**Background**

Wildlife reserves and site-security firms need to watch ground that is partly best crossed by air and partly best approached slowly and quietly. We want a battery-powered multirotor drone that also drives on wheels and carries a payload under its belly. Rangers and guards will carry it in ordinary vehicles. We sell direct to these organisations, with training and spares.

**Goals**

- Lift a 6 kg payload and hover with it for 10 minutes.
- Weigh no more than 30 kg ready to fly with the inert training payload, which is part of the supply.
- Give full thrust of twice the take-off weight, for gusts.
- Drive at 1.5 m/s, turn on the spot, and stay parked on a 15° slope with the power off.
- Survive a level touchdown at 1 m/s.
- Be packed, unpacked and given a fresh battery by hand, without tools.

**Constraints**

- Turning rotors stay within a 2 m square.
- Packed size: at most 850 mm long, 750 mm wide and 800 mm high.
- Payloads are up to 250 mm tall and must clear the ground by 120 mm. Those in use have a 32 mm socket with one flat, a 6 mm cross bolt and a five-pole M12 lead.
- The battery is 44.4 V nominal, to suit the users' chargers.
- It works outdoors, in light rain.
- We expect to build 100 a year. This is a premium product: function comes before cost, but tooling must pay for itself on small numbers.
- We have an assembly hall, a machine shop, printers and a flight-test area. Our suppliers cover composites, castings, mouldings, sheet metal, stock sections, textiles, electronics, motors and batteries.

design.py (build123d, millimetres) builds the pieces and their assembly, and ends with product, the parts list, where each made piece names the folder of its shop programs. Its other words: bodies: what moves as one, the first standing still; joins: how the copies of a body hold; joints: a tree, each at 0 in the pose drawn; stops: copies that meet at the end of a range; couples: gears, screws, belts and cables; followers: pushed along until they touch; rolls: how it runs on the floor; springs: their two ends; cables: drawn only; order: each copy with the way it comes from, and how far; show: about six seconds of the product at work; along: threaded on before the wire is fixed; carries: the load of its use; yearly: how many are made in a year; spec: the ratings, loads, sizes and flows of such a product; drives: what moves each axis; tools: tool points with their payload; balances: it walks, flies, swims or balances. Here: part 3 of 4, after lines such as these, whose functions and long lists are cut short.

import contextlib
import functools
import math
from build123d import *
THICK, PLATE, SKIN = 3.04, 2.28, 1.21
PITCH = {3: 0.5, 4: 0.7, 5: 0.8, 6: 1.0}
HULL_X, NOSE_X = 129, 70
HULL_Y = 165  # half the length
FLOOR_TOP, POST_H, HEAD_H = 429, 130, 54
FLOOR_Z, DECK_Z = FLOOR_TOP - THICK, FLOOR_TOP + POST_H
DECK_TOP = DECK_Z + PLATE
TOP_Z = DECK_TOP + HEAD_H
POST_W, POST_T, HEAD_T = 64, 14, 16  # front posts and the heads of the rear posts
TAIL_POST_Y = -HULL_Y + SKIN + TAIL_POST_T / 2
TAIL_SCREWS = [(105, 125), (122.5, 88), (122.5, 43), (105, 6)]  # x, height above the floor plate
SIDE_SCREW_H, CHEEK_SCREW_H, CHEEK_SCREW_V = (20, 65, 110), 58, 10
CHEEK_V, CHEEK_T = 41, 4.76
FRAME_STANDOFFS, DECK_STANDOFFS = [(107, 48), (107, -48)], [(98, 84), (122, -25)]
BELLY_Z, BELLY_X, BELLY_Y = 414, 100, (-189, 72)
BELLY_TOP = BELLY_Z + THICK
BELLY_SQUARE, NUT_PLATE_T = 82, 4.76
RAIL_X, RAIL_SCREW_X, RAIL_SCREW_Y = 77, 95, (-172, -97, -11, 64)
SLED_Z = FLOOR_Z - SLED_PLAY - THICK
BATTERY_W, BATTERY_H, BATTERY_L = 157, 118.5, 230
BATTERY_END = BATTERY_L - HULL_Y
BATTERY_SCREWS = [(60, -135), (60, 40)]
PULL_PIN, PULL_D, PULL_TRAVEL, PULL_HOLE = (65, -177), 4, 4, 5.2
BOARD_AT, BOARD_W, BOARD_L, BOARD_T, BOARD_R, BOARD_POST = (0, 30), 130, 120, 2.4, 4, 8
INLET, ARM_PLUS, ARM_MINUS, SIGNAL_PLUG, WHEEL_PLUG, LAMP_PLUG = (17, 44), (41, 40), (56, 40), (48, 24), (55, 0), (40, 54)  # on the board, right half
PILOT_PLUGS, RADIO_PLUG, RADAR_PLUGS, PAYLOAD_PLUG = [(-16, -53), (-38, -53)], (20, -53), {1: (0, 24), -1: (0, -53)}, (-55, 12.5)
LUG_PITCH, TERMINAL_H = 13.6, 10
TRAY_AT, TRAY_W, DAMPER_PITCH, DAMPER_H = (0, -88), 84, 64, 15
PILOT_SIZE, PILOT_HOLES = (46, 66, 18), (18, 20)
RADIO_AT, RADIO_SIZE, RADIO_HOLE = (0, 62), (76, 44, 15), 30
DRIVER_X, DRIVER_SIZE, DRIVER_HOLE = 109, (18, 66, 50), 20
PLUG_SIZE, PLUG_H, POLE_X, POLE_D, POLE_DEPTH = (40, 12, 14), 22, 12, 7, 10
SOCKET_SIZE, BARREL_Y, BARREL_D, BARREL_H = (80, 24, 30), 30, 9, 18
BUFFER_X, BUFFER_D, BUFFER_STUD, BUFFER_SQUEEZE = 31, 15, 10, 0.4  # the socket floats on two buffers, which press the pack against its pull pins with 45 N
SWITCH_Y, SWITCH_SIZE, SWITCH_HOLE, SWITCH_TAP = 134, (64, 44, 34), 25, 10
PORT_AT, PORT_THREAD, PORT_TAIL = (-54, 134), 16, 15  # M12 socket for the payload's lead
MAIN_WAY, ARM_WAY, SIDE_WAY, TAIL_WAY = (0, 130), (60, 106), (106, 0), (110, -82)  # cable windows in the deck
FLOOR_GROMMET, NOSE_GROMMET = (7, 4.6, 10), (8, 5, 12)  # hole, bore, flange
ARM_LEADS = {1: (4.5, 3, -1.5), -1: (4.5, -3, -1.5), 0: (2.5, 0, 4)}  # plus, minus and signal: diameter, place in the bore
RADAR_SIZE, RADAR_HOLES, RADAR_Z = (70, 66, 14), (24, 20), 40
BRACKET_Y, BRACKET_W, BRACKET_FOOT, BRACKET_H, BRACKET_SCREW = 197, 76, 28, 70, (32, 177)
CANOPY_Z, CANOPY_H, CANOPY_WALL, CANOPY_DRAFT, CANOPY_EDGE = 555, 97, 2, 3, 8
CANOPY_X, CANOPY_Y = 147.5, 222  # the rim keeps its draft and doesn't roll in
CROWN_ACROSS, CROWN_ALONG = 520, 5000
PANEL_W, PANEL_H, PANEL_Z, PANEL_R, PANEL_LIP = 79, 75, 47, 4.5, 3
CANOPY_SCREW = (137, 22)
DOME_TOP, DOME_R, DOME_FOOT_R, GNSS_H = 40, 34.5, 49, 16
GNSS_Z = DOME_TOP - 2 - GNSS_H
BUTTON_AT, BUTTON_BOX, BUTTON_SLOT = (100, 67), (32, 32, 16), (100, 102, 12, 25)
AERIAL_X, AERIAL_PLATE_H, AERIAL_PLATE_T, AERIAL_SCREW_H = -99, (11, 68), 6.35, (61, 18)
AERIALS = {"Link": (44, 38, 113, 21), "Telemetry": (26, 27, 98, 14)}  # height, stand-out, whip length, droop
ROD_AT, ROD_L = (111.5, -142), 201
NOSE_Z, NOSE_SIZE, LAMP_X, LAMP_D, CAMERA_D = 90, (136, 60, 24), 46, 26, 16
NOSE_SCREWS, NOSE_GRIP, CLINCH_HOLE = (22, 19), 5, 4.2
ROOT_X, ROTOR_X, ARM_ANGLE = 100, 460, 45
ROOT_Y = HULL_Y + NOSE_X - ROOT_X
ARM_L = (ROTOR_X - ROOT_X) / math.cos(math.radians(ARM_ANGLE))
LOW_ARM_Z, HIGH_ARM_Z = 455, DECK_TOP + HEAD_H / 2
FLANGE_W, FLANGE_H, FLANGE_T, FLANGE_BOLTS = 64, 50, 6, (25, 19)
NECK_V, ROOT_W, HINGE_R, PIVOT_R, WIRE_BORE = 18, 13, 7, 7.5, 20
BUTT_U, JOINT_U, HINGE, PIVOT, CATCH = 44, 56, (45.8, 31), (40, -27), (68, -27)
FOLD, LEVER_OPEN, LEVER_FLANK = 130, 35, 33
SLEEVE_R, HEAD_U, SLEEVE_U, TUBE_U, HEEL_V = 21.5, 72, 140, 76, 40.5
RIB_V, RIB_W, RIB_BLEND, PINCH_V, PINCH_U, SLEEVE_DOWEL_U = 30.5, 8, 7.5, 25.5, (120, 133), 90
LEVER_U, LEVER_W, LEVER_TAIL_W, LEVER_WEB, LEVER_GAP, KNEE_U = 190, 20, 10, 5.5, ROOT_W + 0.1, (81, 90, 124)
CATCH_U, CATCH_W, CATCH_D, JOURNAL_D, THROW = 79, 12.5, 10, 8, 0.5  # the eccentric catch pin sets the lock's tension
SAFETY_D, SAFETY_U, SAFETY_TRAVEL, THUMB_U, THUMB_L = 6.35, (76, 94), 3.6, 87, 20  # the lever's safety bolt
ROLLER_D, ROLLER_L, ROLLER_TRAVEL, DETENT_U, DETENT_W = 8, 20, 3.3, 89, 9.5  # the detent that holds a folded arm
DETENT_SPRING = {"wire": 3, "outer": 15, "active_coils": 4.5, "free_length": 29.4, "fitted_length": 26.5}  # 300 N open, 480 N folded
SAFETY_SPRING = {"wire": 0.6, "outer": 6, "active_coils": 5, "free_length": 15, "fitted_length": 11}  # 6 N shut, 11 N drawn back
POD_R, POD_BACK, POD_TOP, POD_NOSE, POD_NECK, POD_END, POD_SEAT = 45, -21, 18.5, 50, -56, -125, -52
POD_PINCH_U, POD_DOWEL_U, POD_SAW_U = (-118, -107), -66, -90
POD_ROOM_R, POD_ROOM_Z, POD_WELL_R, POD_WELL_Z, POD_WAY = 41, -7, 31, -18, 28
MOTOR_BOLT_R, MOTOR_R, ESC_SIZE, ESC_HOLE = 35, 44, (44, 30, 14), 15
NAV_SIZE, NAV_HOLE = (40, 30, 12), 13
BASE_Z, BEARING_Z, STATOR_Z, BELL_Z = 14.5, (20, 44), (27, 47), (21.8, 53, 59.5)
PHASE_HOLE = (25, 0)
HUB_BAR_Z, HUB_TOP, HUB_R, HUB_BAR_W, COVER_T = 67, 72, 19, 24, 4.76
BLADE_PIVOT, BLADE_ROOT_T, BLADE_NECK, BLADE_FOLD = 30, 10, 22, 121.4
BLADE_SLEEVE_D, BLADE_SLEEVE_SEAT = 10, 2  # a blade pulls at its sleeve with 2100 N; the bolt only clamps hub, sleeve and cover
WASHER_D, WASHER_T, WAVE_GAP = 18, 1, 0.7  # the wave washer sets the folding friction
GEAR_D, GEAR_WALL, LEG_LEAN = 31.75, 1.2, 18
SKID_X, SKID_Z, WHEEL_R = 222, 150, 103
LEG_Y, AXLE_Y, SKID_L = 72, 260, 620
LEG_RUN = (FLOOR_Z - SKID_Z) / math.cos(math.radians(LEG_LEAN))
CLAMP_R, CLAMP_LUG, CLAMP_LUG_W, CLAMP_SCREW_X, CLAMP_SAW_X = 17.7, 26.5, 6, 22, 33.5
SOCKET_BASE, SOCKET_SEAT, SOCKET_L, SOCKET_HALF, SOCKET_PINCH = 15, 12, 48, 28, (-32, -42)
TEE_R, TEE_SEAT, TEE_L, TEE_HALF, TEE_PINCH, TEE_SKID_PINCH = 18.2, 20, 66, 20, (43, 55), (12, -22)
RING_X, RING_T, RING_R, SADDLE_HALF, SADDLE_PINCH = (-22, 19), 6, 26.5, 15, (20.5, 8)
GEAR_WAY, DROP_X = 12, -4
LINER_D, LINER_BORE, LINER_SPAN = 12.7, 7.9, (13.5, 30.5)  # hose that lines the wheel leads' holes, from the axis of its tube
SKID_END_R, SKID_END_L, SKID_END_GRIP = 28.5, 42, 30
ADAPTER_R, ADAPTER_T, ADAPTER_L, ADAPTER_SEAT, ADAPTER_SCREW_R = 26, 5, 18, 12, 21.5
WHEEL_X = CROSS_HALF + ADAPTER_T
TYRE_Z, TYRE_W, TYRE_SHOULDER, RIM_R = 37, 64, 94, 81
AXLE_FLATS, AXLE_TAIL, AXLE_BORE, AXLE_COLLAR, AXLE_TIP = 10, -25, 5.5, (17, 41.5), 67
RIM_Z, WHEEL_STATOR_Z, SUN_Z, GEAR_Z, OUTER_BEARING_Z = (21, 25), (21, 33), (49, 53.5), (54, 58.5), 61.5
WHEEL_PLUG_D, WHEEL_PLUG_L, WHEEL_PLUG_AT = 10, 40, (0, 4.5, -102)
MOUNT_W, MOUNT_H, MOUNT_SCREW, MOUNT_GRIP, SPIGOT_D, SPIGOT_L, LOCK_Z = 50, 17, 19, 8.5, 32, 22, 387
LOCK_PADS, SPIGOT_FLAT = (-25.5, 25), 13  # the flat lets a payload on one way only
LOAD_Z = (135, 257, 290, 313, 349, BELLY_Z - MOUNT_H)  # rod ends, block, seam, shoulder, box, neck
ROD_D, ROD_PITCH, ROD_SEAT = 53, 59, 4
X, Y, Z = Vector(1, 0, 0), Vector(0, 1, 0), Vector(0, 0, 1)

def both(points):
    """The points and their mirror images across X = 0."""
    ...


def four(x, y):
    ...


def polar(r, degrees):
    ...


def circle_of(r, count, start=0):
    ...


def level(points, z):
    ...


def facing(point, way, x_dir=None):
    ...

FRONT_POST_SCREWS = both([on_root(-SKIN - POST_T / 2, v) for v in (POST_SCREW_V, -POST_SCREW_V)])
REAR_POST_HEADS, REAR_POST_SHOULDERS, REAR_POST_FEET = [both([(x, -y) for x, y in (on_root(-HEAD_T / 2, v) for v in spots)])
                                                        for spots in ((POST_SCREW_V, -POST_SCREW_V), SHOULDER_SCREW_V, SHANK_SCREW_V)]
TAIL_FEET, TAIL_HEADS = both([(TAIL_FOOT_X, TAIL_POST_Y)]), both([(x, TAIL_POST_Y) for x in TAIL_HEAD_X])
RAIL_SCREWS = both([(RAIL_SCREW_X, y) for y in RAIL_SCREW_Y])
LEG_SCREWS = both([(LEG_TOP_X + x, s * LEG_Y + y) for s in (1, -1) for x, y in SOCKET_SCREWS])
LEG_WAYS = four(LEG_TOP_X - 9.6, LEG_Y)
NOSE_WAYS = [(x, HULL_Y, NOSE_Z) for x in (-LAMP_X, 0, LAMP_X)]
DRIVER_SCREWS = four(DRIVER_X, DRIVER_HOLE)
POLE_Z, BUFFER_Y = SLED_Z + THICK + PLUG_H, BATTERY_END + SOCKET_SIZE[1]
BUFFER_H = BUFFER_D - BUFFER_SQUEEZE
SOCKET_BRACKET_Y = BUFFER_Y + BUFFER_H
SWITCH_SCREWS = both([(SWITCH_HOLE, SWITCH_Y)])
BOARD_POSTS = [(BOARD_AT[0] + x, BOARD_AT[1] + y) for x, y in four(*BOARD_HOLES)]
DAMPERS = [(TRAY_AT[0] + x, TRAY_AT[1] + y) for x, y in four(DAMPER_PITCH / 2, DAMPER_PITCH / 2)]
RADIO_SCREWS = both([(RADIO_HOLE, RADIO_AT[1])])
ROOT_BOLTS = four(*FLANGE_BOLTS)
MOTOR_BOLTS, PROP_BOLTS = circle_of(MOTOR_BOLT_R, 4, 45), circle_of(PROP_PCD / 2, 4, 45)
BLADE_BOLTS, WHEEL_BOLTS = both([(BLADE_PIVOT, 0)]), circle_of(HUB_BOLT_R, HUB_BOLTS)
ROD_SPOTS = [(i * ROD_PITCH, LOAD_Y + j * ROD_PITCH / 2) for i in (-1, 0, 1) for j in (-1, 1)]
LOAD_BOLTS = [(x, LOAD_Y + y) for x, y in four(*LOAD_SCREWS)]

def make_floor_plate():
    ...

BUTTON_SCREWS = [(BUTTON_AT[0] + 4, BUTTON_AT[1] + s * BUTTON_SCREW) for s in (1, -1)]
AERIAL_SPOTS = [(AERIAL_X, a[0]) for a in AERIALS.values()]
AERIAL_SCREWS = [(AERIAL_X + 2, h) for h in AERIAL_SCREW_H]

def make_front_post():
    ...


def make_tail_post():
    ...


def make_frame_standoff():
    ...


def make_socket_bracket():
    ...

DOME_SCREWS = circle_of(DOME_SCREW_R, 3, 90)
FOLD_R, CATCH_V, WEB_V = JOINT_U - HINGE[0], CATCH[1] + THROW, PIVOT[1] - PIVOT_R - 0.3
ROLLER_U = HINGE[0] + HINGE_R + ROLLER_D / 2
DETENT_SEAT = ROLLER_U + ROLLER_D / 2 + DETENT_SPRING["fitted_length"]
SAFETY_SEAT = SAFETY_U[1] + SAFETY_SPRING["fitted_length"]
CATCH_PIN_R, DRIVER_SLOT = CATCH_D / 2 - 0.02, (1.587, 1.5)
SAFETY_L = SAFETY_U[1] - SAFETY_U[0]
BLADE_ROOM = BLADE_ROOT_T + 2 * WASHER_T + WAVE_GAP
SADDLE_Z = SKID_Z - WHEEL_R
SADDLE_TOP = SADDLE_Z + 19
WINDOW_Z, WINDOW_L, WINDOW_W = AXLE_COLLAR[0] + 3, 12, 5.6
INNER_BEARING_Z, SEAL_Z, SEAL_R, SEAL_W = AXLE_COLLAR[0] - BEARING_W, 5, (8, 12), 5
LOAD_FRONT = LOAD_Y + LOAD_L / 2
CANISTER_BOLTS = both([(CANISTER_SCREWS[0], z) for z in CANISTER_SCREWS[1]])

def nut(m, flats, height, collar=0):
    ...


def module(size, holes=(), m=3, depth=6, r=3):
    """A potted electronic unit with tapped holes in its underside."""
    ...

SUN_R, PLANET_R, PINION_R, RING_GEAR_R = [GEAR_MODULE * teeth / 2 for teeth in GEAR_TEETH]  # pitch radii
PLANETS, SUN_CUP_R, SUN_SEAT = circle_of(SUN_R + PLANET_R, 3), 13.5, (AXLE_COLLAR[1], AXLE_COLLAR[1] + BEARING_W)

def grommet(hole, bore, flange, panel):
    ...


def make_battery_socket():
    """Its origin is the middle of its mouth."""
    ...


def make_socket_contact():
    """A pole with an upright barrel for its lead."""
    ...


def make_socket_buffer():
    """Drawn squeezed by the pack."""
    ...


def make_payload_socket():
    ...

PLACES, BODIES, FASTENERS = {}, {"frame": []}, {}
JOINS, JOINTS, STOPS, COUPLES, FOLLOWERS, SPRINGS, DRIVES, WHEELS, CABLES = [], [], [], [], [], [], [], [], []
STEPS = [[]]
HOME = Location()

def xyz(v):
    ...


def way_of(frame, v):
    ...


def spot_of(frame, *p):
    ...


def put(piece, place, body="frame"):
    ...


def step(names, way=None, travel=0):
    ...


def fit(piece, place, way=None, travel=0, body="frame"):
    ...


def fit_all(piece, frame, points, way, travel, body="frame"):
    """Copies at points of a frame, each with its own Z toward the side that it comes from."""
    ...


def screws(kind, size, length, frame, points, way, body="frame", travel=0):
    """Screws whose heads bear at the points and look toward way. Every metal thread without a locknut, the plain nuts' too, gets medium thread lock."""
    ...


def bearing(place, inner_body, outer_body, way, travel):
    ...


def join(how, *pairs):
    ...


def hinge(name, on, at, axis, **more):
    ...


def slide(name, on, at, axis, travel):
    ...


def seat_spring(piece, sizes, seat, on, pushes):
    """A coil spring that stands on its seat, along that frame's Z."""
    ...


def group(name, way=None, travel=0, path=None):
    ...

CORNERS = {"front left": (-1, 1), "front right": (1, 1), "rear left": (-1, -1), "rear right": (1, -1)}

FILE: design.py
def arm_frame(side, end, z=None):
    """Upright, on the root face, with X along the arm."""
    return Pos(side * ROOT_X, end * ROOT_Y, z or (LOW_ARM_Z if end > 0 else HIGH_ARM_Z)) * Rot(0, 0, end * (90 - side * (90 - ARM_ANGLE)))


def leg_frame(side, y):
    """On the skid's axis, with Z up the leg and X outward."""
    return Pos(side * SKID_X, y, SKID_Z) * Rot(0, 0, 90 - side * 90) * Rot(0, -LEG_LEAN, 0)


def pod_frame(side, end):
    return arm_frame(side, end) * Pos(ARM_L, 0, 0) * Rot(0 if end > 0 else 180, 0, 0)


def wheel_frame(side, end):
    return facing((side * WHEEL_X, end * AXLE_Y, WHEEL_R), side * X, side * Y)


TAIL = facing((0, SKIN - HULL_Y, FLOOR_TOP), -Y, X)
NOSE = facing((0, HULL_Y, FLOOR_TOP + NOSE_Z), Y, -X)
BOARD_Z, TRAY_Z = DECK_TOP + BOARD_POST, DECK_TOP + DAMPER_H


def lay_floor():
    floor = fit("Floor plate", Pos(0, 0, FLOOR_Z))
    join("snap", *[(g, floor) for g in fit_all("Floor grommet", HOME, level(LEG_WAYS, FLOOR_TOP), Z, 10)])
    step([put("Front post", arm_frame(s, 1, FLOOR_TOP) * Pos(-SKIN, 0, 0)) for s in (1, -1)], Z, 10)
    step([put("Tail post", Pos(0, TAIL_POST_Y, FLOOR_TOP) * Rot(0, 0, a)) for a in (0, 180)], Z, 10)
    fit_all("Frame standoff", HOME, level(both(FRAME_STANDOFFS), FLOOR_TOP), Z, 10)
    screws("Cap", 4, 10, HOME, level(FRONT_POST_SCREWS + TAIL_FEET + both(FRAME_STANDOFFS), FLOOR_Z), -Z)
    with group("battery socket", Z, 10):
        step([put("Battery socket", Pos(0, BATTERY_END, POLE_Z)), *[put("Socket contact", Pos(*p)) for p in both([(POLE_X, BATTERY_END, POLE_Z)])]])
        fit_all("Socket buffer", HOME, both([(BUFFER_X, BUFFER_Y, POLE_Z)]), Y, BUFFER_STUD + 5)
        fit("Socket bracket", Pos(0, SOCKET_BRACKET_Y, FLOOR_TOP) * Rot(0, 0, 180), Y, 10)
        screws("Button", 4, 6, HOME, both([(BUFFER_X, SOCKET_BRACKET_Y + PLATE, POLE_Z)]), Y)
    fit("Main switch", Pos(0, SWITCH_Y, FLOOR_TOP + PLATE), Z, 10)
    screws("Cap", 4, 14, HOME, level(SWITCH_SCREWS, FLOOR_Z), -Z)
    fit_all("Payload socket", HOME, [(*PORT_AT, FLOOR_Z)], -Z, PORT_TAIL + 5)
    fit_all("Payload socket nut", HOME, [(*PORT_AT, FLOOR_TOP)], Z, PORT_TAIL)
    step([put("Wheel driver", Pos(s * DRIVER_X, 0, FLOOR_TOP)) for s in (1, -1)], Z, 10)
    screws("Button", 3, 8, HOME, level(DRIVER_SCREWS, FLOOR_Z), -Z)
    step([put("Rod antenna", Pos(*p, FLOOR_Z)) for p in both([ROD_AT])], -Z, 15)
    fit_all("Antenna nut", HOME, level(both([ROD_AT]), FLOOR_TOP), Z, 12)
    sockets = step([put("Leg socket", leg_frame(s, e * LEG_Y) * Pos(0, 0, LEG_RUN)) for s, e in CORNERS.values()], -Z, 10)
    screws("Cap", 4, 10, HOME, level(LEG_SCREWS, FLOOR_TOP), Z)
    return dict(zip(CORNERS.values(), sockets))


def lay_belly():
    middle = (RAIL_SCREW_Y[0] + RAIL_SCREW_Y[-1]) / 2
    step([put("Battery rail", Pos(0, middle, BELLY_TOP) * Rot(0, 0, a)) for a in (0, 180)], -Z, 10)
    with group("belly", -Z, 10):
        fit("Belly plate", Pos(0, 0, BELLY_Z))
        fit("Nut plate", Pos(0, 0, BELLY_TOP), Z, 5)
        screws("Cap", 4, 8, HOME, level(four(BELLY_SQUARE / 2, BELLY_SQUARE / 2), BELLY_Z), -Z)
        fit("Payload mount", Pos(0, 0, BELLY_Z), -Z, 10)
        screws("Cap", 4, 16, HOME, level(four(MOUNT_SCREW, MOUNT_SCREW), BELLY_Z - MOUNT_GRIP), -Z)
    screws("Cap", 3, 20, HOME, level(RAIL_SCREWS, FLOOR_TOP), Z)
    fit_all("Locknut M3", HOME, level(RAIL_SCREWS, BELLY_Z), -Z, 15)


def lay_walls():
    with group("hull", Z, POST_H + 10):
        wall = fit("Hull wall", Pos(0, 0, FLOOR_TOP))
        join("snap", *[(g, wall) for g in fit_all("Nose grommet", Pos(0, 0, FLOOR_TOP), NOSE_WAYS, Y, 10)])
        join("press", *[(nut, wall) for nut in fit_all("Clinch nut", NOSE, level(four(*NOSE_SCREWS), -SKIN), -Z, 5)])
        nose = fit("Nose housing", NOSE, Y, 10)
        screws("Button", 3, 8, NOSE, level(four(*NOSE_SCREWS), NOSE_GRIP), Z, travel=35)
        lenses = fit_all("Head lamp", NOSE, both([(LAMP_X, 0, NOSE_SIZE[2] + 3)]), Z, 20) + fit_all("Camera", NOSE, [(0, 0, NOSE_SIZE[2] + 1)], Z, 20)
        join("glue", *[(lens, nose) for lens in lenses])
    for s in (1, -1):
        screws("Button", 3, 6, HOME, [(s * HULL_X, TAIL_POST_Y, FLOOR_TOP + h) for h in SIDE_SCREW_H], s * X)
    with group("tail", path=[[0, -3, 0], [0, 0, 4], [0, -30, 0]]):
        fit("Tail panel", TAIL)
        box = fit("Button box", TAIL * Pos(*BUTTON_AT, SKIN), -Y, 10)
        screws("Tapping", 2.9, 9.5, TAIL, level(BUTTON_SCREWS, 0), -Z)
        join("glue", (fit("Power button", TAIL * Pos(*BUTTON_AT, SKIN + BUTTON_BOX[2]), -Y, 15), box))
        fit("Aerial plate", TAIL * Pos(0, 0, SKIN), -Y, 10)
        screws("Button", 3, 12, TAIL, level(AERIAL_SCREWS, SKIN + AERIAL_PLATE_T), Z)
        fit_all("Locknut M3", TAIL, level(AERIAL_SCREWS, 0), -Z, 10)
    for kind, spots in (("Cap", TAIL_SCREWS[::3]), ("Button", TAIL_SCREWS[1:3])):
        screws(kind, 3, 8, TAIL, level(both(spots), SKIN), Z)


def lay_deck():
    with group("deck", Z, POST_H + 10):
        fit("Deck", Pos(0, 0, DECK_Z))
        step([put("Rear post", arm_frame(s, -1) * Pos(-HEAD_T / 2, 0, 0) * Rot(0, 0, 90 - 90 * s)) for s in (1, -1)], Z, POST_H + 10)
        fit_all("Deck standoff", HOME, level(both(DECK_STANDOFFS), DECK_TOP), Z, 10)
        screws("Cap", 4, 10, HOME, level(REAR_POST_SHOULDERS + both(DECK_STANDOFFS), DECK_Z), -Z)
        fit_all("Board post", HOME, level(BOARD_POSTS, DECK_TOP), Z, 10)
        screws("Button", 3, 6, HOME, level(BOARD_POSTS, DECK_Z), -Z)
        fit("Power board", Pos(*BOARD_AT, BOARD_Z), Z, 10)
        screws("Button", 3, 6, HOME, level(BOARD_POSTS, BOARD_Z + BOARD_T), Z)
        fit_all("Damper", HOME, level(DAMPERS, DECK_TOP), Z, 10)
        screws("Button", 4, 6, HOME, level(DAMPERS, DECK_Z), -Z)
        tray = Pos(*TRAY_AT, TRAY_Z)
        with group("avionics", Z, 10):
            fit("Avionics tray", tray)
            fit("Flight controller", tray * Pos(0, 0, PLATE), Z, 10)
            screws("Button", 3, 6, tray, level(four(*PILOT_HOLES), 0), -Z)
        screws("Button", 4, 6, HOME, level(DAMPERS, TRAY_Z + PLATE), Z)
        for name, angle in (("front radar", 0), ("rear radar", 180)):
            foot = Rot(0, 0, angle) * Pos(0, BRACKET_Y, DECK_TOP)
            with group(name, Z, 10):
                fit("Radar bracket", foot)
                fit("Radar", foot * facing((0, 0, RADAR_Z), Y, X), way_of(foot, Y), 10)
                screws("Button", 3, 6, foot, [(x, -PLATE, RADAR_Z + z) for x, z in four(*RADAR_HOLES)], -Y)
        screws("Cap", 3, 10, HOME, level(four(*BRACKET_SCREW), DECK_Z), -Z)
        fit_all("Locknut M3", HOME, level(four(*BRACKET_SCREW), DECK_TOP + PLATE), Z, 10)
    screws("Cap", 4, 10, HOME, level(FRONT_POST_SCREWS + TAIL_HEADS + both(FRAME_STANDOFFS), DECK_TOP), Z)
    screws("Cap", 4, 10, HOME, level(REAR_POST_FEET, FLOOR_Z), -Z)


def lay_top_plate():
    """It goes on once the arms' leads are screwed to the power board."""
    with group("top plate", Z, 10):
        fit("Top plate", Pos(0, 0, TOP_Z))
        fit("Radio", Pos(*RADIO_AT, TOP_Z + PLATE), Z, 10)
        screws("Button", 3, 6, HOME, level(RADIO_SCREWS, TOP_Z), -Z)
    screws("Cap", 4, 10, HOME, level(REAR_POST_HEADS + both(DECK_STANDOFFS), TOP_Z + PLATE), Z)


def lay_motor(name, pod, arm, rotor):
    up = way_of(pod, Z)
    with group(name + " motor", up, 12):
        base = fit("Motor base", pod, body=arm)
        stator = fit("Rotor stator", pod, up, 30, arm)
        low = bearing(pod * Pos(0, 0, BEARING_Z[0]), rotor, arm, -up, 15)
        fit("Bearing spacer", pod, up, 30, rotor)
        high = bearing(pod * Pos(0, 0, BEARING_Z[1]), rotor, arm, up, 10)
        with group(name + " bell", up, 35):
            bell = fit("Motor bell", pod, body=rotor)
            magnets = fit("Magnet ring", pod, -up, 30, rotor)
            shaft = fit("Motor shaft", pod, up, 45, rotor)
            spacer = fit("Bell spacer", pod, -up, 40, rotor)
        fit_all("Shaft washer", pod, [(0, 0, BEARING_Z[0])], -Z, 10, rotor)
        screws("Cap", 5, 10, pod, [(0, 0, BEARING_Z[0] - 1.2)], -Z, rotor)
    join("glue", (stator, base), (magnets, bell), (spacer, shaft))
    join("press", (shaft, bell), *[(inner, shaft) for inner, _ in (low, high)], *[(outer, base) for _, outer in (low, high)])
    screws("Cap", 4, 40, pod, level(MOTOR_BOLTS, POD_BACK + 2), -Z, arm)
    hinge(rotor, arm, pod.position, Z)
    DRIVES.append({"joint": rotor, "by": [stator, magnets], "rated": 3, "peak": 6, "speed": 31500})


def lay_propeller(name, pod, rotor, hand):
    """The blades stand square to the arm. Gives the values that fold both back along it."""
    up, hub = way_of(pod, Z), pod * Rot(0, 0, 90)
    root_z = HUB_TOP + WASHER_T + BLADE_ROOT_T / 2
    cover_z = HUB_TOP + BLADE_ROOM
    folded, blades = {}, []
    with group(name + " propeller", up, 10):
        fit("Propeller hub", hub, body=rotor)
        fit_all("Blade sleeve", hub, level(BLADE_BOLTS, HUB_TOP - BLADE_SLEEVE_SEAT), Z, 5, rotor)
        washers = fit_all("Blade washer", hub, level(BLADE_BOLTS, HUB_TOP), Z, 20, rotor)
        for k, s in enumerate((1, -1)):
            joint, pivot = f"{name} blade {k + 1}", spot_of(hub, s * BLADE_PIVOT, 0, root_z)
            blades.append(fit(hand + " hand blade", facing(pivot, Z, way_of(hub, s * X)), up, 30, joint))
            hinge(joint, rotor, pivot, up, range=[-BLADE_FOLD, BLADE_FOLD], holds_by=[washers[k], blades[k]])
            folded[joint] = s * 88
        fit_all("Blade washer", hub, level(BLADE_BOLTS, cover_z - WAVE_GAP - WASHER_T), Z, 5, rotor)
        fit_all("Wave washer", hub, level(BLADE_BOLTS, cover_z - WAVE_GAP), Z, 5, rotor)
        fit("Propeller cover", hub * Pos(0, 0, cover_z), up, 5, rotor)
        screws("Cap", 5, 30, hub, level(BLADE_BOLTS, cover_z + COVER_T), Z, rotor)
        fit_all("Locknut M5", hub, level(BLADE_BOLTS, HUB_BAR_Z), -Z, 12, rotor)
    heads = screws("Cap", 4, 20, hub, level(PROP_BOLTS, HUB_TOP), Z, rotor, travel=45)
    for k, (ahead, behind) in enumerate(((0, 3), (2, 1))):
        STOPS.extend({"joint": f"{name} blade {k + 1}", "at": s * BLADE_FOLD, "between": [blades[k], heads[i]]} for s, i in ((1, ahead), (-1, behind)))
    return folded

def lay_arm(name, side, end):
    arm, lever, rotor, detent, safety = [f"{name} {body}" for body in ("arm", "lever", "rotor", "detent", "safety bolt")]
    root = arm_frame(side, end) * Rot(0 if side * end < 0 else 180, 0, 0)
    pod = pod_frame(side, end)
    out, w, up = way_of(root, X), way_of(root, Z), way_of(pod, Z)
    with group(name + " root", path=[xyz(1.5 * out), [0, 0, 5], xyz(10 * out)]):
        fixed = fit("Arm root", root)
        fit("Cable grip", arm_frame(side, end) * facing((0, 0, 0), X, Y), -out, 5)
        join("press", *[(fit_all("Hinge bush", root, [(*HINGE, s * ROOT_W)], s * Z, 12)[0], fixed) for s in (1, -1)])
    screws("Cap", 4, 16, root, [(FLANGE_T, v, h) for v, h in ROOT_BOLTS], X)
    if end > 0:
        foot = arm_frame(side, end, FLOOR_TOP)
        fit("Cheek plate", foot * facing((CHEEK_T * (side > 0), 0, 0), -side * X, -side * Y), Z, FLANGE_H)
        screws("Cap", 3, 12, foot, [(CHEEK_T, -side * CHEEK_SCREW_V, CHEEK_SCREW_H)], X)
    with group(arm, out, 25):
        housing = fit("Pod", pod, body=arm)
        fit("Rotor controller", pod * Pos(0, 0, POD_WELL_Z), up, 45, arm)
        screws("Button", 3, 8, pod, both([(ESC_HOLE, 0, POD_BACK)]), -Z, arm)
        fit("Navigation lamp", pod * facing((POD_NOSE, 0, 0), X, Y), out, 10, arm)
        screws("Cap", 3, 12, pod, [(POD_NOSE + 7, v, 0) for v in (NAV_HOLE, -NAV_HOLE)], X, arm)
        lay_motor(name, pod, arm, rotor)
        shaft = fit("Arm tube", root * Pos(TUBE_U, 0, 0), -out, POD_SEAT - POD_END + 5, arm)
        join("press", (fit("Locating pin", pod * Pos(POD_DOWEL_U, 0, POD_BACK), -up, 10, arm), housing))
        screws("Cap", 4, 16, pod, [(u, v, RIB_W) for u in POD_PINCH_U for v in (PINCH_V, -PINCH_V)], Z, arm)
        sleeve = fit("Arm sleeve", root, -out, SLEEVE_U - TUBE_U + 5, arm)
        join("press", (fit("Locating pin", root * facing((SLEEVE_DOWEL_U, 0, SLEEVE_R), -Z), w, 10, arm), sleeve))
        screws("Cap", 4, 16, root, [(u, PINCH_V, RIB_W) for u in PINCH_U], Z, arm)
        join("clamp", (housing, shaft), (sleeve, shaft))
        fit("Catch pin", root * Pos(CATCH[0], CATCH_V, 0), w, 45, arm)
        fit_all("Set screw", root, [(CATCH[0] - CATCH_PIN_R - 6, CATCH_V, 0)], -X, 12, arm)
        seat_spring("Detent spring", DETENT_SPRING, root * facing((DETENT_SEAT, HINGE[1], 0), -X), arm, detent)
        roller = fit("Detent roller", root * Pos(ROLLER_U, HINGE[1], -ROLLER_L / 2), -out, 30, detent)
    join("press", (fit("Hinge pin", root * Pos(*HINGE, -LEVER_W), w, 45, arm), sleeve))
    with group(lever, path=[xyz((CATCH_U - SAFETY_U[0] + 0.2) * out), xyz(way_of(root, -25 * Y))]):
        handle = fit("Lock lever", root, body=lever)
        seat_spring("Safety spring", SAFETY_SPRING, root * facing((SAFETY_SEAT, CATCH_V, 0), -X), lever, safety)
        bolt = fit("Safety bolt", root * facing((SAFETY_U[0], CATCH_V, 0), X, -Z), -out, SAFETY_L, safety)
        thumb = fit_all("Thumb pin", root, [(THUMB_U, CATCH_V + SAFETY_D / 2 - 0.4, 0)], -Y, THUMB_L, safety)[0]
    join("press", (thumb, bolt), (fit("Hinge pin", root * Pos(*PIVOT, -LEVER_W), w, 45), fixed))
    folded = lay_propeller(name, pod, rotor, "Right" if side * end > 0 else "Left")
    hinge(lever, "frame", spot_of(root, *PIVOT, 0), -w, range=[0, LEVER_OPEN], holds_by=[bolt, sleeve], after={safety: SAFETY_TRAVEL})
    slide(safety, lever, spot_of(root, THUMB_U, CATCH_V, 0), out, SAFETY_TRAVEL)
    hinge(arm, "frame", spot_of(root, *HINGE, 0), w, range=[0, FOLD], holds_by=[roller, fixed], after={safety: SAFETY_TRAVEL, lever: LEVER_OPEN, **folded})
    slide(detent, arm, spot_of(root, ROLLER_U, HINGE[1], 0), out, ROLLER_TRAVEL)
    FOLLOWERS.append({"joint": detent, "between": [roller, fixed], "toward": -1})
    STOPS.extend({"joint": joint, "at": at, "between": pair} for joint, at, pair in (
        (lever, 0, [handle, sleeve]), (lever, LEVER_OPEN, [handle, fixed]), (safety, 0, [thumb, handle]), (safety, SAFETY_TRAVEL, [thumb, handle]),
        (arm, 0, [sleeve, fixed]), (arm, FOLD, [sleeve, fixed]), (detent, 0, [roller, fixed]), (detent, ROLLER_TRAVEL, [roller, sleeve])))


def lay_canopy():
    crown = Pos(0, 0, CANOPY_Z + CANOPY_H)
    with group("canopy", Z, CANOPY_H):
        shell = fit("Canopy", Pos(0, 0, CANOPY_Z))
        for angle in (0, 180):
            half = Rot(0, 0, angle)
            window = half * Pos(0, CANOPY_Y, CANOPY_Z) * Rot(CANOPY_DRAFT, 0, 0) * facing((0, -CANOPY_WALL, PANEL_Z), Y, -X)
            panel, block = fit("Sensor panel", window, way_of(half, -Y), 10), fit("Canopy block", half * Pos(0, 0, DECK_TOP), way_of(half, -X), 10)
            join("glue", (panel, shell), (block, shell))
            inserts = fit_all("Threaded insert", half, [(CANOPY_SCREW[0], s * CANOPY_SCREW[1], DECK_TOP) for s in (1, -1)], -Z, 15)
            join("press", *[(insert, block) for insert in inserts])  # they are melted in
        with group("dome", Z, 10):
            dome = fit("Dome", crown)
            join("glue", (fit("Satellite antenna", crown * Pos(0, 0, GNSS_Z), -Z, DOME_TOP), dome), (fit("Dome seal", crown, -Z, 10), dome))
        screws("Tapping", 2.9, 9.5, crown, [(x, y, -CANOPY_WALL - x * x / (2 * CROWN_ACROSS) - 0.15) for x, y in DOME_SCREWS], -Z)
    screws("Button", 3, 8, HOME, level(four(*CANOPY_SCREW), DECK_Z), -Z)


def lay_payload():
    with group("payload", -Z, SPIGOT_L + 5):
        fit("Dummy block", HOME)
        step([put("Dummy rod", Pos(*p, LOAD_Z[0])) for p in ROD_SPOTS], -Z, 10)
        screws("Cap", 6, 20, HOME, level(ROD_SPOTS, LOAD_Z[1] + ROD_SEAT + 4), Z)
        fit("Dummy head", HOME, Z, 10)
        screws("Tapping", 4.2, 19, HOME, level(LOAD_BOLTS, LOAD_Z[2] - 5), -Z, travel=190)
        fit("Dummy canister", HOME, Y, 10)
        screws("Tapping", 4.2, 19, HOME, [(x, LOAD_FRONT + 8, z) for x, z in CANISTER_BOLTS], Y)
    screws("Cap", 6, 60, HOME, [(0, LOCK_PADS[0], LOCK_Z)], -Y)
    fit_all("Locknut M6", HOME, [(0, LOCK_PADS[1], LOCK_Z)], Y, 15)


def lay_wheel(name, frame):
    """Each bearing is pressed in by its outer ring, and then slides onto the axle."""
    wheel, rotor, out = name + " wheel", name + " wheel rotor", way_of(frame, Z)
    pinions = {f"{name} planet {k + 1}": frame * Pos(*spot) for k, spot in enumerate(PLANETS)}
    with group(wheel, out, 8 - AXLE_TAIL):
        axle = fit("Axle", frame)
        stator = fit("Wheel stator", frame, out, 50)
        magnet = fit("Brake magnet", frame, out, 45)
        with group(rotor, out, 50):
            sun = fit("Sun gear", frame, body=rotor)
            thin = bearing(frame * Pos(0, 0, AXLE_COLLAR[1]), "frame", rotor, -out, 10)
            cup = fit("Wheel rotor", frame, -out, 10, rotor)
            armature = fit("Brake armature", frame, -out, 25, rotor)
        _, *planets = step([put("Planet carrier", frame), *[put("Planet gear", place, body) for body, place in pinions.items()]], out, 25)
        with group(wheel + " shell", out, 55):
            shell = fit("Hub shell", frame, body=wheel)
            annulus = fit("Ring gear", frame, -out, 45, wheel)
            outer = bearing(frame * Pos(0, 0, OUTER_BEARING_Z), "frame", wheel, -out, 55)
        with group(wheel + " cover", -out, 48):
            cover = fit("Hub cover", frame, body=wheel)
            inner = bearing(frame * Pos(0, 0, INNER_BEARING_Z), "frame", wheel, out, 15)
            seal = fit("Shaft seal", frame * Pos(0, 0, SEAL_Z), -out, 10, wheel)
        with group(wheel + " rim", out, 70):
            rim = fit("Rim", frame, body=wheel)
            tyre = fit("Tyre", frame * Pos(0, 0, TYRE_Z), out, TYRE_W + 5, wheel)
        fit_all("Rim washer", frame, level(WHEEL_BOLTS, RIM_Z[1]), Z, 50, wheel)
        screws("Cap", 4, 14, frame, level(WHEEL_BOLTS, RIM_Z[1] + 0.8), Z, wheel, travel=60)
        fit("Axle sleeve", frame, -out, 40)
        fit("Axle adapter", frame, -out, 30)
        fit_all("Axle nut", frame, [(0, 0, -ADAPTER_L)], -Z, 12)
    screws("Cap", 4, 10, frame, both([(ADAPTER_SCREW_R, 0, -ADAPTER_T - RING_T)]), -Z, travel=60)
    join("press", (thin[1], sun), (outer[1], shell), (inner[1], cover), (seal, cover), (sun, cup), (annulus, shell))
    join("press", (tyre, rim))  # the tyre is stretched 2 % over the rim, between two beads
    join("glue", *[(pair[0], axle) for pair in (thin, outer)], (stator, axle), (magnet, stator), (armature, cup))
    hinge(wheel, "frame", frame.position, -X)
    hinge(rotor, "frame", frame.position, -X)
    for (body, place), planet in zip(pinions.items(), planets):
        hinge(body, "frame", place.position, -X)
        COUPLES.append({"follows": body, "drive": wheel, "ratio": RING_GEAR_R / PINION_R, "between": [planet, annulus], "unit": True})
    COUPLES.append({"follows": rotor, "drive": next(iter(pinions)), "ratio": -PLANET_R / SUN_R, "between": [sun, planets[0]], "unit": True})
    DRIVES.append({"joint": wheel, "by": [stator, cup], "rated": 5.3, "peak": 10.5, "speed": 1080, "brake": True})
    WHEELS.append([wheel, tyre])


def lay_gear(sockets):
    skids = {}
    for side, hand in ((-1, "left"), (1, "right")):
        up = way_of(leg_frame(side, 0), Z)
        legs = {}
        with group(hand + " skid", -up, SOCKET_L):
            skids[side] = fit("Skid", Pos(side * SKID_X, 0, SKID_Z) * Rot(0, 0, side * 90))
            for end in (1, -1):
                foot = leg_frame(side, end * LEG_Y)
                tee = fit("Foot tee", foot, end * Y, SKID_L / 2)
                screws("Cap", 3, 12, foot, [(CLAMP_LUG_W, s * TEE_SKID_PINCH[0], TEE_SKID_PINCH[1]) for s in (1, -1)], X)
                join("press", (fit("Cable liner", foot * Pos(0, 0, LINER_SPAN[0]), up, TEE_L), skids[side]))
                legs[end] = fit("Leg", foot * Pos(0, 0, TEE_SEAT) * Rot(0, -90, 0), up, TEE_L)
                screws("Cap", 3, 12, foot, [(-CLAMP_SCREW_X, -CLAMP_LUG_W, z) for z in TEE_PINCH], -Y)
                join("clamp", (tee, skids[side]), (tee, legs[end]))
        for end in (1, -1):
            screws("Cap", 3, 12, leg_frame(side, end * LEG_Y), [(CLAMP_SCREW_X, -CLAMP_LUG_W, LEG_RUN + z) for z in SOCKET_PINCH], -Y)
            join("clamp", (sockets[side, end], legs[end]))
    for end, name in ((1, "front"), (-1, "rear")):
        saddles = {side: Pos(side * SKID_X, end * AXLE_Y, WHEEL_R) * Rot(0, 0, 90 - side * 90) for side in (-1, 1)}
        with group(name + " axle", end * Y, SKID_L / 2 - AXLE_Y + 110):
            cross = fit("Cross tube", Pos(0, end * AXLE_Y, WHEEL_R))
            for side, hand in ((-1, "left"), (1, "right")):
                hanger = fit("Axle hanger", saddles[side], side * X, 55)
                join("glue", (hanger, cross))
                liner = put("Cable liner", saddles[side] * Pos(DROP_X, 0, LINER_SPAN[0]))
                STEPS[-1].append({"put": [liner], "path": [[0, 0, SADDLE_Z - sum(LINER_SPAN) / 2], [0, 2 * RING_R, 0]]})
                join("press", (liner, hanger))
                join("clamp", (hanger, skids[side]))
        for side, hand in ((-1, "left"), (1, "right")):
            screws("Cap", 4, 25, saddles[side], [(SADDLE_PINCH[0], s * SADDLE_PINCH[1], SADDLE_TOP) for s in (1, -1)], Z)
            # The lead's bare end is drawn up to its driver, steered through the open end of the skid; its plug is mated outside the cross tube and pushed in ahead of the wheel
            fit("Wheel plug", wheel_frame(side, end) * Pos(*WHEEL_PLUG_AT), side * X, 5 - WHEEL_PLUG_AT[2])
            lay_wheel(f"{name} {hand}", wheel_frame(side, end))
            join("press", (fit_all("Skid end", HOME, [(side * SKID_X, end * (SKID_L / 2 - SKID_END_GRIP), SKID_Z)], end * Y, SKID_END_GRIP + 5)[0], skids[side]))


def lay_battery():
    top, free = SLED_Z + THICK, {}
    with group("battery", -Y, BATTERY_L + 60):
        fit("Battery sled", Pos(0, 0, SLED_Z), body="battery")
        pack = fit("Battery", Pos(0, 0, top), Z, 10, "battery")
        screws("Button", 4, 10, HOME, level(both(BATTERY_SCREWS), SLED_Z), -Z, "battery")
    for side, hand, twist in ((-1, "left", 50), (1, "right", 0)):
        place, joint = Pos(side * PULL_PIN[0], PULL_PIN[1], top), hand + " pull pin"
        fit("Pull pin nut", facing(spot_of(place, 0, 0, -THICK), -Z, X), -Y, 20, "battery")
        step([put("Pull pin body", place, "battery"), put("Pull pin", place * Rot(0, 0, twist), joint)], Z, 20)
        slide(joint, "battery", place.position, Z, PULL_TRAVEL)
        free[joint] = PULL_TRAVEL
    for kind, (height, _, _, droop) in reversed(AERIALS.items()):
        place, joint = TAIL * Pos(AERIAL_X, height, SKIN + AERIAL_PLATE_T) * Rot(0, 0, -droop), kind.lower() + " aerial"
        pair = step([put(kind + " aerial base", place), put(kind + " aerial", place, joint)], -Y, 10)
        hinge(joint, "frame", place.position, Y, range=[0, 90 - droop], holds_by=pair)  # swung down, clear of the battery; as sold it swivels further
        free[joint] = 90 - droop
    JOINTS.insert(0, {"name": "battery", "type": "slide", "on": "frame", "moves": "battery", "at": [0, 0, SLED_Z], "axis": xyz(-Y), "range": [0, BATTERY_L + 30], "comes_out": True, "after": free})
    STOPS.append({"joint": "battery", "at": 0, "between": [pack, "Battery socket-1"]})


leg_sockets = lay_floor()
lay_belly()
lay_walls()
lay_deck()
for corner, signs in CORNERS.items():
    lay_arm(corner, *signs)
lay_top_plate()
lay_canopy()
lay_payload()
lay_gear(leg_sockets)
lay_battery()


# ---- Cables ----
# Rails. 44.4 V (50.4 full) from the battery through its socket and the fused main switch: 102 A in hover, 122 A with 6 kg aboard, 300 A for seconds,
#   on 16 mm2 silicone leads with four-hole lugs to the power board. Four fifths of the charge last 14 minutes in hover.
#   12 V, 2.5 A and 5 V, 1.5 A from two step-down converters on the power board, each behind its own fuse; a second 5 V, 1 A from the 12 V rail.
# Rotor motors: each has its 80 V controller in its pod, on a 12 AWG pair with ring lugs (plus M5, minus M4, so that they can't be swapped), and three phase leads to the stator.
#   A rotor lifts 81 N at 3870 rpm, 2.4 N m and 25 A (hover); 92 N at 4110 rpm, 2.8 N m and 30 A (with 6 kg); 150 N at 5250 rpm, 4.5 N m and 72 A (full thrust).
#   That is 35 V of back EMF and 6 V of drop, so that a pack which has sagged to 42 V still gives it. They are sensorless and brake electrically.
#   A four-core lead beside the pair brings the pod its own throttle and telemetry lines, and 12 V for its navigation lamp.
#   Across each fold the three lie in a braided sleeve, stiff enough to push them back into the tube.
# Wheel motors: one dual 10 A driver a side, on a four-core lead (44.4 V through a 10 A fuse, and CAN 1); to each hub one lead of three phases, five Hall cores and the brake's pair,
#   with a keyed plug inside the cross tube. Together they push with 206 N, and 408 N at peak; a turn on the spot on dry ground takes 4.3 to 6 N m a wheel.
#   Their brakes close when the power goes, and hold 127 N: a slope of 20 degrees.
# Flight controller: both 5 V feeds, the four throttles, CAN 1 (ended in it and on the board) and CAN 2; it feeds the satellite antenna and talks to the radio.
# Radars: 12 V and CAN 1. Lamps, radars and radio each have their own 12 V fuse. Payload socket: 44.4 V through a 4 A fuse, and CAN 2; the dummy takes neither.
# The radio feeds the camera, and has a coaxial lead to each of its four antennas. The power button works the main switch, which cuts every drive.
RED, BLUE, SHEATH = "#b01818 rubber", "#2050b0 rubber", "black rubber"
SLACK_U, SLACK_R, SLACK_STEPS = (130, ARM_L - 110), 14, 18  # the leads are coiled loosely in each arm's tube, and pay out as it folds
BOARD_TOP, ESC_TOP = BOARD_Z + BOARD_T, POD_WELL_Z + ESC_SIZE[2]
LUG_Z, LOW_RUN, HIGH_RUN = BOARD_TOP + TERMINAL_H + 4, 600, 608  # the plugs' leads turn above their housings
RADIO_Z, RADIO_REAR, PILOT_TOP = TOP_Z + PLATE + RADIO_SIZE[2] / 2, RADIO_AT[1] - RADIO_SIZE[1] / 2, TRAY_Z + PLATE + PILOT_SIZE[2]


def cable(d, finish, *runs):
    """Runs of (body, corners); each corner is rounded to a little over three diameters."""
    bodies, corners = zip(*[(body, Vector(p)) for body, points in runs for p in points])
    ways = [(b - a).normalized() for a, b in zip(corners, corners[1:])]
    through = [(bodies[0], corners[0], ways[0])]
    for body, corner, before, after in zip(bodies[1:], corners[1:], ways, ways[1:]):
        back = 3.1 * d * math.tan(math.radians(before.get_angle(after) / 2))
        through += [(body, corner - before * back, before)] + [(body, corner + after * back, after)] * (back > 0.01)
    through.append((bodies[-1], corners[-1], ways[-1]))
    CABLES.append({"d": d, "finish": finish, "through": [[body, xyz(p), xyz(way)] for body, p, way in through]})


def wire(d, finish, *corners):
    cable(d, finish, ("frame", corners))


def rise(plug, height, side=1):
    """Straight up from a plug of the power board."""
    x, y = BOARD_AT[0] + side * plug[0], BOARD_AT[1] + plug[1]
    return [(x, y, BOARD_TOP), (x, y, height)]


def wire_arm(name, side, end):
    root, pod, arm = arm_frame(side, end), pod_frame(side, end), name + " arm"
    for finish, lane, (x, y) in ((RED, -1, ARM_PLUS), (SHEATH, 1, ARM_MINUS), (BLUE, 0, SIGNAL_PLUG)):
        d, v, w = ARM_LEADS[-side * end * lane]
        height = LUG_Z if lane else LOW_RUN
        inside = rise((x, end * y), height, side)[bool(lane):]
        if end > 0:
            drop = spot_of(root, -50 if lane else -44, v, w)
            inside += [(drop.X, drop.Y, height), drop]
        else:
            inside.append(spot_of(root, -66, v, w))
        mouth, start = 2.5 if lane else 8.5, math.degrees(math.atan2(w, v))
        slack = [spot_of(root, SLACK_U[0] + k * (SLACK_U[1] - SLACK_U[0]) / SLACK_STEPS, *polar(SLACK_R, start + 60 * k)) for k in range(SLACK_STEPS + 1)]
        landing = ((-22, v, mouth), (-12, v, ESC_TOP)) if lane else ((-34, v, mouth), (-12, v, 11.5), (2, v, 9), (2, v, ESC_TOP))
        outside = [spot_of(root, TUBE_U + 15, v, w), *slack, *[spot_of(pod, *p) for p in ((-66, v, mouth), *landing)]]
        cable(d, finish, ("frame", [*inside, spot_of(root, 10, v, w)]), (arm, outside))
    for finish, (x, y) in zip((RED, BLUE, SHEATH), circle_of(1.8, 3)):
        ends = [(PHASE_HOLE[0] + x - 7, y, ESC_TOP), (PHASE_HOLE[0] + x - 7, y, 0), (PHASE_HOLE[0] + x, y, 11), (PHASE_HOLE[0] + x, y, STATOR_Z[0] - 3)]
        cable(3, finish, (arm, [spot_of(pod, *p) for p in ends]))
    cable(2, SHEATH, (arm, [spot_of(pod, *p) for p in ((15, 10, ESC_TOP), (15, 10, 3), (27, 8, 3), (35, 0, 0), (POD_NOSE, 0, 0))]))


def wire_wheel(name, side, end):
    hub, y = wheel_frame(side, end), end * LEG_Y
    driver = (side * (DRIVER_X + 7), end * DRIVER_SIZE[1] / 2, FLOOR_TOP + 36)
    way_x, drop_x = side * LEG_WAYS[0][0], side * (SKID_X + DROP_X)
    (_, high, back), drop, wall = WHEEL_PLUG_AT, SKID_X + DROP_X - WHEEL_X, GEAR_D / 2 - GEAR_WALL - 2.2
    loop = [(0, 16, drop), (0, -wall, drop), (0, -wall, back - 50), (0, wall, back - 50), (0, wall, back - 30), (0, high, back - 8), WHEEL_PLUG_AT]  # slack, to draw the plug out
    wire(4, SHEATH, driver, (way_x, y, driver[2]), (way_x, y, FLOOR_Z - 4.5), (side * SKID_X, y, SKID_Z), (drop_x, end * AXLE_Y, SKID_Z + 2), *[spot_of(hub, *p) for p in loop])
    pigtail = [(0, high, back + WHEEL_PLUG_L), (0, high, back + WHEEL_PLUG_L + 5), (4.5, 0, drop - 6), (0, 0, AXLE_TAIL - 3), (0, 0, WINDOW_Z + 2), (18, 0, WINDOW_Z + 3)]
    wire(4, SHEATH, *[spot_of(hub, *p) for p in pigtail])


def wire_fuselage():
    switch_top, lens_z = FLOOR_TOP + PLATE + SWITCH_SIZE[2], FLOOR_TOP + NOSE_Z
    lens_y, radar_z = HULL_Y + NOSE_SIZE[2] - 11, DECK_TOP + RADAR_Z
    for side, finish in ((-1, RED), (1, SHEATH)):
        barrel, feed, outlet, arch = (side * POLE_X, BATTERY_END + BARREL_Y), (side * 23, SWITCH_Y + 14), (side * 7, SWITCH_Y - 12), switch_top + 30  # the arch lets the socket float
        wire(8, finish, (*barrel, POLE_Z + BARREL_H), (*barrel, arch), (*feed, arch), (*feed, switch_top))
        wire(8, finish, (*outlet, switch_top), (*outlet, LUG_Z), (side * INLET[0], BOARD_AT[1] + INLET[1], LUG_Z))
        wire(5, SHEATH, *rise(WHEEL_PLUG, HIGH_RUN, side), (side * (DRIVER_X - 2), 16, HIGH_RUN), (side * (DRIVER_X - 2), 16, FLOOR_TOP + DRIVER_SIZE[2]))
        wire(2.5, SHEATH, *rise(LAMP_PLUG, LOW_RUN, side), (side * 24, 140, LOW_RUN), (side * 24, 140, lens_z + 14), (side * LAMP_X, 152, lens_z), (side * LAMP_X, lens_y, lens_z))
        over_deck = [(side * 30, RADIO_REAR, RADIO_Z), (side * 30, 20, RADIO_Z), (side * 92, -45, RADIO_Z), (side * 92, -58, 600), (side * 114, -86, 575), (side * 114, -86, 545)]
        wire(2.5, SHEATH, *over_deck, (side * 88, -110, 515), (side * 94, -132, 498), (side * ROD_AT[0], ROD_AT[1], 480), (side * ROD_AT[0], ROD_AT[1], FLOOR_Z + 9))
    for k, (x, height) in enumerate(AERIAL_SPOTS):
        a, b = 22 - 6 * k, 107 - 4 * k
        wire(2.5, SHEATH, (-a, RADIO_REAR, RADIO_Z), (-a, 14 - 6 * k, RADIO_Z), (6 * k - 84, -50, RADIO_Z), (6 * k - 84, -62, 602), (-b, -80, 575), (-b, -80, FLOOR_TOP + height),
             (-88, -114, FLOOR_TOP + height), (x, -142, FLOOR_TOP + height), (x, -HULL_Y, FLOOR_TOP + height))
    for end, plug in RADAR_PLUGS.items():
        wire(3, SHEATH, *rise(plug, radar_z + 3), (0, end * BRACKET_Y, radar_z + 3))
    for plug, x in zip(PILOT_PLUGS, (-8, -17)):
        wire(3, BLUE, *rise(plug, HIGH_RUN), (x, TRAY_AT[1] + 26, HIGH_RUN), (x, TRAY_AT[1] + 26, PILOT_TOP))
    way = (10 - ARM_WAY[0], ARM_WAY[1] + 6)
    wire(3, SHEATH, *rise(PAYLOAD_PLUG, HIGH_RUN), (*way, HIGH_RUN), (*way, 520), (*PORT_AT, 480), (*PORT_AT, FLOOR_Z + PORT_TAIL))
    wire(2.5, RED, *rise(RADIO_PLUG, RADIO_Z), (RADIO_PLUG[0], RADIO_REAR, RADIO_Z))
    wire(3, BLUE, (10, TRAY_AT[1] + 20, PILOT_TOP), (10, TRAY_AT[1] + 20, RADIO_Z), (10, RADIO_REAR, RADIO_Z))
    wire(3, SHEATH, (0, 0, CANOPY_Z + CANOPY_H + GNSS_Z), (0, 0, 634), (-10, TRAY_AT[1], 634), (-10, TRAY_AT[1], PILOT_TOP))
    wire(2.5, BLUE, (6, 2 * RADIO_AT[1] - RADIO_REAR, RADIO_Z), (6, 143, RADIO_Z), (6, 143, lens_z), (0, 156, lens_z), (0, lens_y - 2, lens_z))
    x, y = BUTTON_AT[0] - 3, -HULL_Y - 8
    wire(2, SHEATH, (x, y, FLOOR_TOP + BUTTON_AT[1] + 2), (x, y, FLOOR_TOP + BUTTON_SLOT[1]), (x - 13, -110, FLOOR_TOP + BUTTON_SLOT[1]), (x - 10, 82, FLOOR_TOP + 70), (28, SWITCH_Y - 12, FLOOR_TOP + 70), (28, SWITCH_Y - 12, switch_top))


wire_fuselage()
for corner, signs in CORNERS.items():
    wire_arm(corner, *signs)
    wire_wheel(corner, *signs)


# ---- Pieces ----

def copies(piece, shape):
    return [place * shape for place in PLACES[piece]]


def tapped(points, m, depth, z=0):
    return [{"male": False, "d": m, "pitch": PITCH[m], "from": [*p, z], "to": [*p, z + depth]} for p in points]


def stud(d, pitch, start, end):
    return [{"male": True, "d": d, "pitch": pitch, "from": [0, 0, start], "to": [0, 0, end]}]


def unit(name, material, finish, grams, threads=None):
    return {"bought": name, "material": material, "finish": finish, "grams": grams, **({"threads": threads} if threads else {})}


BLACK, SILVER, DARK = "#2b2b2b anodised", "aluminium", "#262626 plastic"
MADE = {
    ("aluminium 5052-H32", BLACK): ["Floor plate", "Deck", "Top plate", "Belly plate", "Battery sled", "Hull wall", "Tail panel", "Aerial plate", "Avionics tray", "Radar bracket", "Socket bracket", "Cheek plate"],
    ("aluminium 6061-T6", BLACK): ["Front post", "Tail post", "Rear post", "Frame standoff", "Deck standoff", "Arm sleeve", "Arm tube", "Propeller hub", "Propeller cover",
                                   "Leg socket", "Foot tee", "Axle hanger", "Leg", "Skid", "Cross tube", "Hub cover", "Hub shell", "Payload mount"],
    ("aluminium 7075-T6", BLACK): ["Arm root", "Lock lever", "Axle adapter"],
    ("aluminium 6061-T6", SILVER): ["Pod", "Motor base", "Motor bell", "Bell spacer", "Bearing spacer"],
    ("stainless steel 304", "stainless steel"): ["Nut plate", "Safety spring"],
    ("stainless steel 303", "stainless steel"): ["Motor shaft", "Blade sleeve", "Axle sleeve", "Safety bolt"],
    ("alloy steel 42CrMo4", "zinc steel"): ["Axle", "Catch pin"],
    ("spring steel", "zinc steel"): ["Detent spring"],
    ("acetal (POM)", DARK): ["Battery rail", "Dummy rod"],
    ("ABS", "#f4731c plastic"): ["Canopy"],
    ("ABS", DARK): ["Canopy block"],
    ("PC", DARK): ["Sensor panel"],
    ("PA12", DARK): ["Dome", "Button box", "Nose housing", "Dummy head", "Dummy block", "Dummy canister"],
    ("PA6-GF30", DARK): ["Rim"],
    ("rubber NR", "black rubber"): ["Tyre"],
    ("rubber EPDM", "black rubber"): ["Skid end", "Cable grip"],
    ("FR4", "green"): ["Power board"],
}
ESC_HOLES, SWITCH_HOLES, RADIO_HOLES = both([(ESC_HOLE, 0)]), both([(SWITCH_HOLE, 0)]), both([(RADIO_HOLE, 0)])
DRIVER_HOLES = [(0, DRIVER_HOLE), (0, -DRIVER_HOLE)]
SOCKET_THREADS = [{"male": False, "d": 4, "pitch": PITCH[4], "from": [x, SOCKET_SIZE[1], 0], "to": [x, SOCKET_SIZE[1] - BUFFER_STUD - 2, 0]} for x in (BUFFER_X, -BUFFER_X)]
ROTOR_MOTOR = "frameless outrunner motor 8120, 36 slots, 42 poles, 150 KV, for 12 cells, 3 N m, 6 N m peak"
WHEEL_MOTOR = "frameless outer-rotor motor 66 x 12, Hall sensors, 48 V, 0.7 N m, 1.4 N m peak, 1500 rpm"
REDUCER, BRAKE = "planetary reducer 8.2:1 for hub motors, stepped planets, ring output, 74 mm", "permanent-magnet power-off brake 0.4 N m, 48 V, 35.5 x 14"
PLUNGER, PORT = "index plunger M8x1 with pull ring, chamfered pin 4, travel 4", "sealed M12 panel socket with its nut, A-coded, 5 poles, 60 V, 4 A"
BLIND_MATE = "keyed blind-mate battery socket, two poles, 60 V, 200 A, 350 A peak"
BOUGHT = {
    "Rotor stator": unit(ROTOR_MOTOR, "copper", "copper", 300), "Magnet ring": unit(ROTOR_MOTOR, "steel", "nickel", 100),
    "Wheel stator": unit(WHEEL_MOTOR, "copper", "copper", 190), "Wheel rotor": unit(WHEEL_MOTOR, "steel", "zinc steel", 140),
    **{piece: unit(REDUCER, "steel", "blackened steel", grams) for piece, grams in (("Sun gear", 16), ("Planet gear", 28), ("Planet carrier", 56), ("Ring gear", 41))},
    "Brake magnet": unit(BRAKE, "steel", "zinc steel", 55), "Brake armature": unit(BRAKE, "steel", "blackened steel", 10),
    "Wheel plug": unit("keyed sealed in-line motor connector, 10 poles, 60 V, 15 A, 10 x 40", "PVC", DARK, 6),
    **{hand + " hand blade": unit(f"folding propeller blade 28 x 9.2, {turning}, to 18 kg of thrust", "carbon fibre", "#3a3a3a plastic", 48) for hand, turning in (("Right", "CCW"), ("Left", "CW"))},
    "Rotor controller": unit("potted sensorless speed controller 80 V, 80 A, 120 A peak", "aluminium", BLACK, 75, tapped(ESC_HOLES, 3, 6)),
    "Navigation lamp": unit("navigation LED lamp 12 V 2 W", "PC", "#e6e6e6 plastic", 14),
    "Battery": unit("lithium battery pack 12S, 44.4 V, 30 Ah, 360 A peak, with protection board and thermistor", "lithium cells in a nylon case", DARK, 7200, tapped(both(BATTERY_SCREWS), 4, 8)),
    "Battery socket": unit(BLIND_MATE, "PA6-GF30 V0", "#e0b020 plastic", 50, SOCKET_THREADS), "Socket contact": unit(BLIND_MATE, "copper", "gold", 14),
    "Socket buffer": unit("rubber buffer mount 15 x 15 M4, stud 10 mm and tapped hole", "rubber", "black rubber", 7.6, stud(4, PITCH[4], 0, -BUFFER_STUD) + tapped([(0, 0)], 4, -4, BUFFER_H)),
    "Payload socket": unit(PORT, "brass", "nickel", 21, stud(PORT_THREAD, 1.5, 0, -PORT_TAIL)),
    "Payload socket nut": unit(PORT, "brass", "nickel", 2.8, [{"male": False, "d": PORT_THREAD, "pitch": 1.5, "from": [0, 0, 0], "to": [0, 0, 3]}]),
    "Main switch": unit("solid-state main switch 80 V, 200 A, 350 A peak, with pre-charge and fuse", "aluminium", SILVER, 140, tapped(SWITCH_HOLES, 4, SWITCH_TAP)),
    "Wheel driver": unit("dual brushless motor driver 80 V, 2 x 10 A, with brake outputs, CAN", "aluminium", SILVER, 80, tapped(DRIVER_HOLES, 3, 6)),
    "Flight controller": unit("flight controller 5 V 3 W, two supply inputs, two IMUs, barometer, two CAN", "aluminium", "#b02020 paint", 70, tapped(four(*PILOT_HOLES), 3, 6)),
    "Radio": unit("video and control radio 12 V 6 W, four antenna ports", "aluminium", SILVER, 75, tapped(RADIO_HOLES, 3, 6)),
    "Radar": unit("obstacle radar 77 GHz, 12 V 2 W", "PC", DARK, 70, tapped(four(*RADAR_HOLES), 3, 6)),
    "Satellite antenna": unit("GNSS antenna with receiver and compass, 5 V 1 W", "PC", "white plastic", 40),
    "Head lamp": unit("LED spot lamp 12 V 3 W", "aluminium", "#555555 plastic", 16), "Camera": unit("camera module 2 MP, 5 V 1 W", "aluminium", DARK, 8),
    "Power button": unit("sealed push button 7 mm, lit red, 12 V", "PC", "#ff1010 plastic", 2),
    "Rod antenna": unit("rod antenna 1.4 GHz, 200 long, M6 stud", "glass fibre", DARK, 38, stud(6, 1, 0, 9)),
    **{kind + " aerial base": unit(f"swivel whip antenna, {a[2]} long, M6 fine stud", "brass", DARK, 8, stud(6, 0.75, 0, -AERIAL_PLATE_T)) for kind, a in AERIALS.items()},
    **{kind + " aerial": unit(f"swivel whip antenna, {a[2]} long, M6 fine stud", "PC", DARK, 8) for kind, a in AERIALS.items()},
    "Pull pin body": unit(PLUNGER, "stainless steel 304", "stainless steel", 6, stud(8, 1, 0, -8)), "Pull pin": unit(PLUNGER, "stainless steel 304", "stainless steel", 5),
    "Damper": unit("silicone gel damping mount 15 x 15, 0.5 N/mm, two M4 holes 5 deep", "silicone", "black rubber", 5, tapped([(0, 0)], 4, 5) + tapped([(0, 0)], 4, -5, DAMPER_H)),
    "Board post": unit("hexagon standoff M3 x 8, female-female, 5.5 across flats, brass", "brass", "brass", 1.41, tapped([(0, 0)], 3, BOARD_POST)),
    "Hinge bush": unit("flanged composite bush 6 x 8 x 8, flange 12", "mild steel strip with sintered bronze and PTFE lining", "tin-plated steel", 1.79),
    "Hinge pin": unit("hardened dowel pin 6 m6 x 40, steel, ISO 8734", "hardened steel, 60 HRC", "ground steel", 8.88),
    "Detent roller": unit("hardened dowel pin 8 m6 x 20, steel, ISO 8734", "hardened steel, 60 HRC", "ground steel", 7.89),
    "Blade washer": unit("polymer thrust washer 10 x 18 x 1", "filled pa6 with solid lubricant", "dark grey plastic", 0.25),
    "Shaft seal": unit("rotary shaft seal 16 x 24 x 5, nbr", "rubber", "black rubber", 2.5),
    "Floor grommet": {**unit("rubber grommet for a 7 mm hole, 7 x 4.6, 3 mm panel", "rubber", "black rubber", 0.4), "flexible": True},
    "Nose grommet": {**unit("rubber grommet for an 8 mm hole, 8 x 5, 1 mm panel", "rubber", "black rubber", 0.5), "flexible": True},  # drawn as it sits on the 1.2 mm wall
    "Cable liner": unit("rubber hose 5/16 x 1/2 inch, EPDM, cut to 17", "rubber EPDM", "black rubber", 1.5),
    "Dome seal": unit("self-adhesive closed-cell EPDM foam tape 6 x 3, cut to length", "foam", "black rubber", 0.6),
    "Shaft washer": unit("large washer M5, ISO 7093, 5.3 x 15 x 1.2", "stainless steel 304", "stainless steel", 1.5),
    **{piece: {"bought": standard} for piece, standard in {
        "Bearing inner ring": "BEARING 6901", "Bearing outer ring": "BEARING 6901", "Antenna nut": "ISO4035 M6", "Axle nut": "ISO4035 M12x1", "Locknut M3": "ISO10511 M3",
        "Locknut M5": "ISO7040 M5", "Locknut M6": "ISO7040 M6", "Wave washer": "DIN137 M10", "Rim washer": "ISO7089 M4", "Pull pin nut": "ISO4035 M8x1", "Clinch nut": "CLINCH M3",
        "Threaded insert": "INSERT M3x6", "Locating pin": "ISO2338 3x6", "Thumb pin": "ISO2338 3x20", "Set screw": "ISO4026 M5x6"}.items()},
    **{piece: {"bought": standard, "finish": "stainless steel" if piece.startswith("Cap") else "blackened steel"} for piece, standard in FASTENERS.items()},
    "Cap screw 5x30": {"bought": "ISO4762 M5x30", "finish": "blackened steel"},
}

if __name__ == "__main__":
    assembly = Compound(children=[
        *copies("Floor plate", make_floor_plate()),  # Floor plate
        *copies("Floor grommet", grommet(*FLOOR_GROMMET, THICK)),  # Floor grommet
        *copies("Front post", make_front_post()),  # Front post

        *copies("Tail post", make_tail_post()),  # Tail post
        *copies("Frame standoff", make_frame_standoff()),  # Frame standoff
        *copies("Socket contact", make_socket_contact()),  # Socket contact
        *copies("Battery socket", make_battery_socket()),  # Battery socket
        *copies("Socket buffer", make_socket_buffer()),  # Socket buffer
        *copies("Socket bracket", make_socket_bracket()),  # Socket bracket
        *copies("Main switch", module(SWITCH_SIZE, SWITCH_HOLES, 4, SWITCH_TAP)),  # Main switch
        *copies("Payload socket", make_payload_socket()),  # Payload socket
        *copies("Payload socket nut", nut(PORT_THREAD, 19, 3)),  # Payload socket nut
        *copies("Wheel driver", module(DRIVER_SIZE, DRIVER_HOLES)),  # Wheel driver
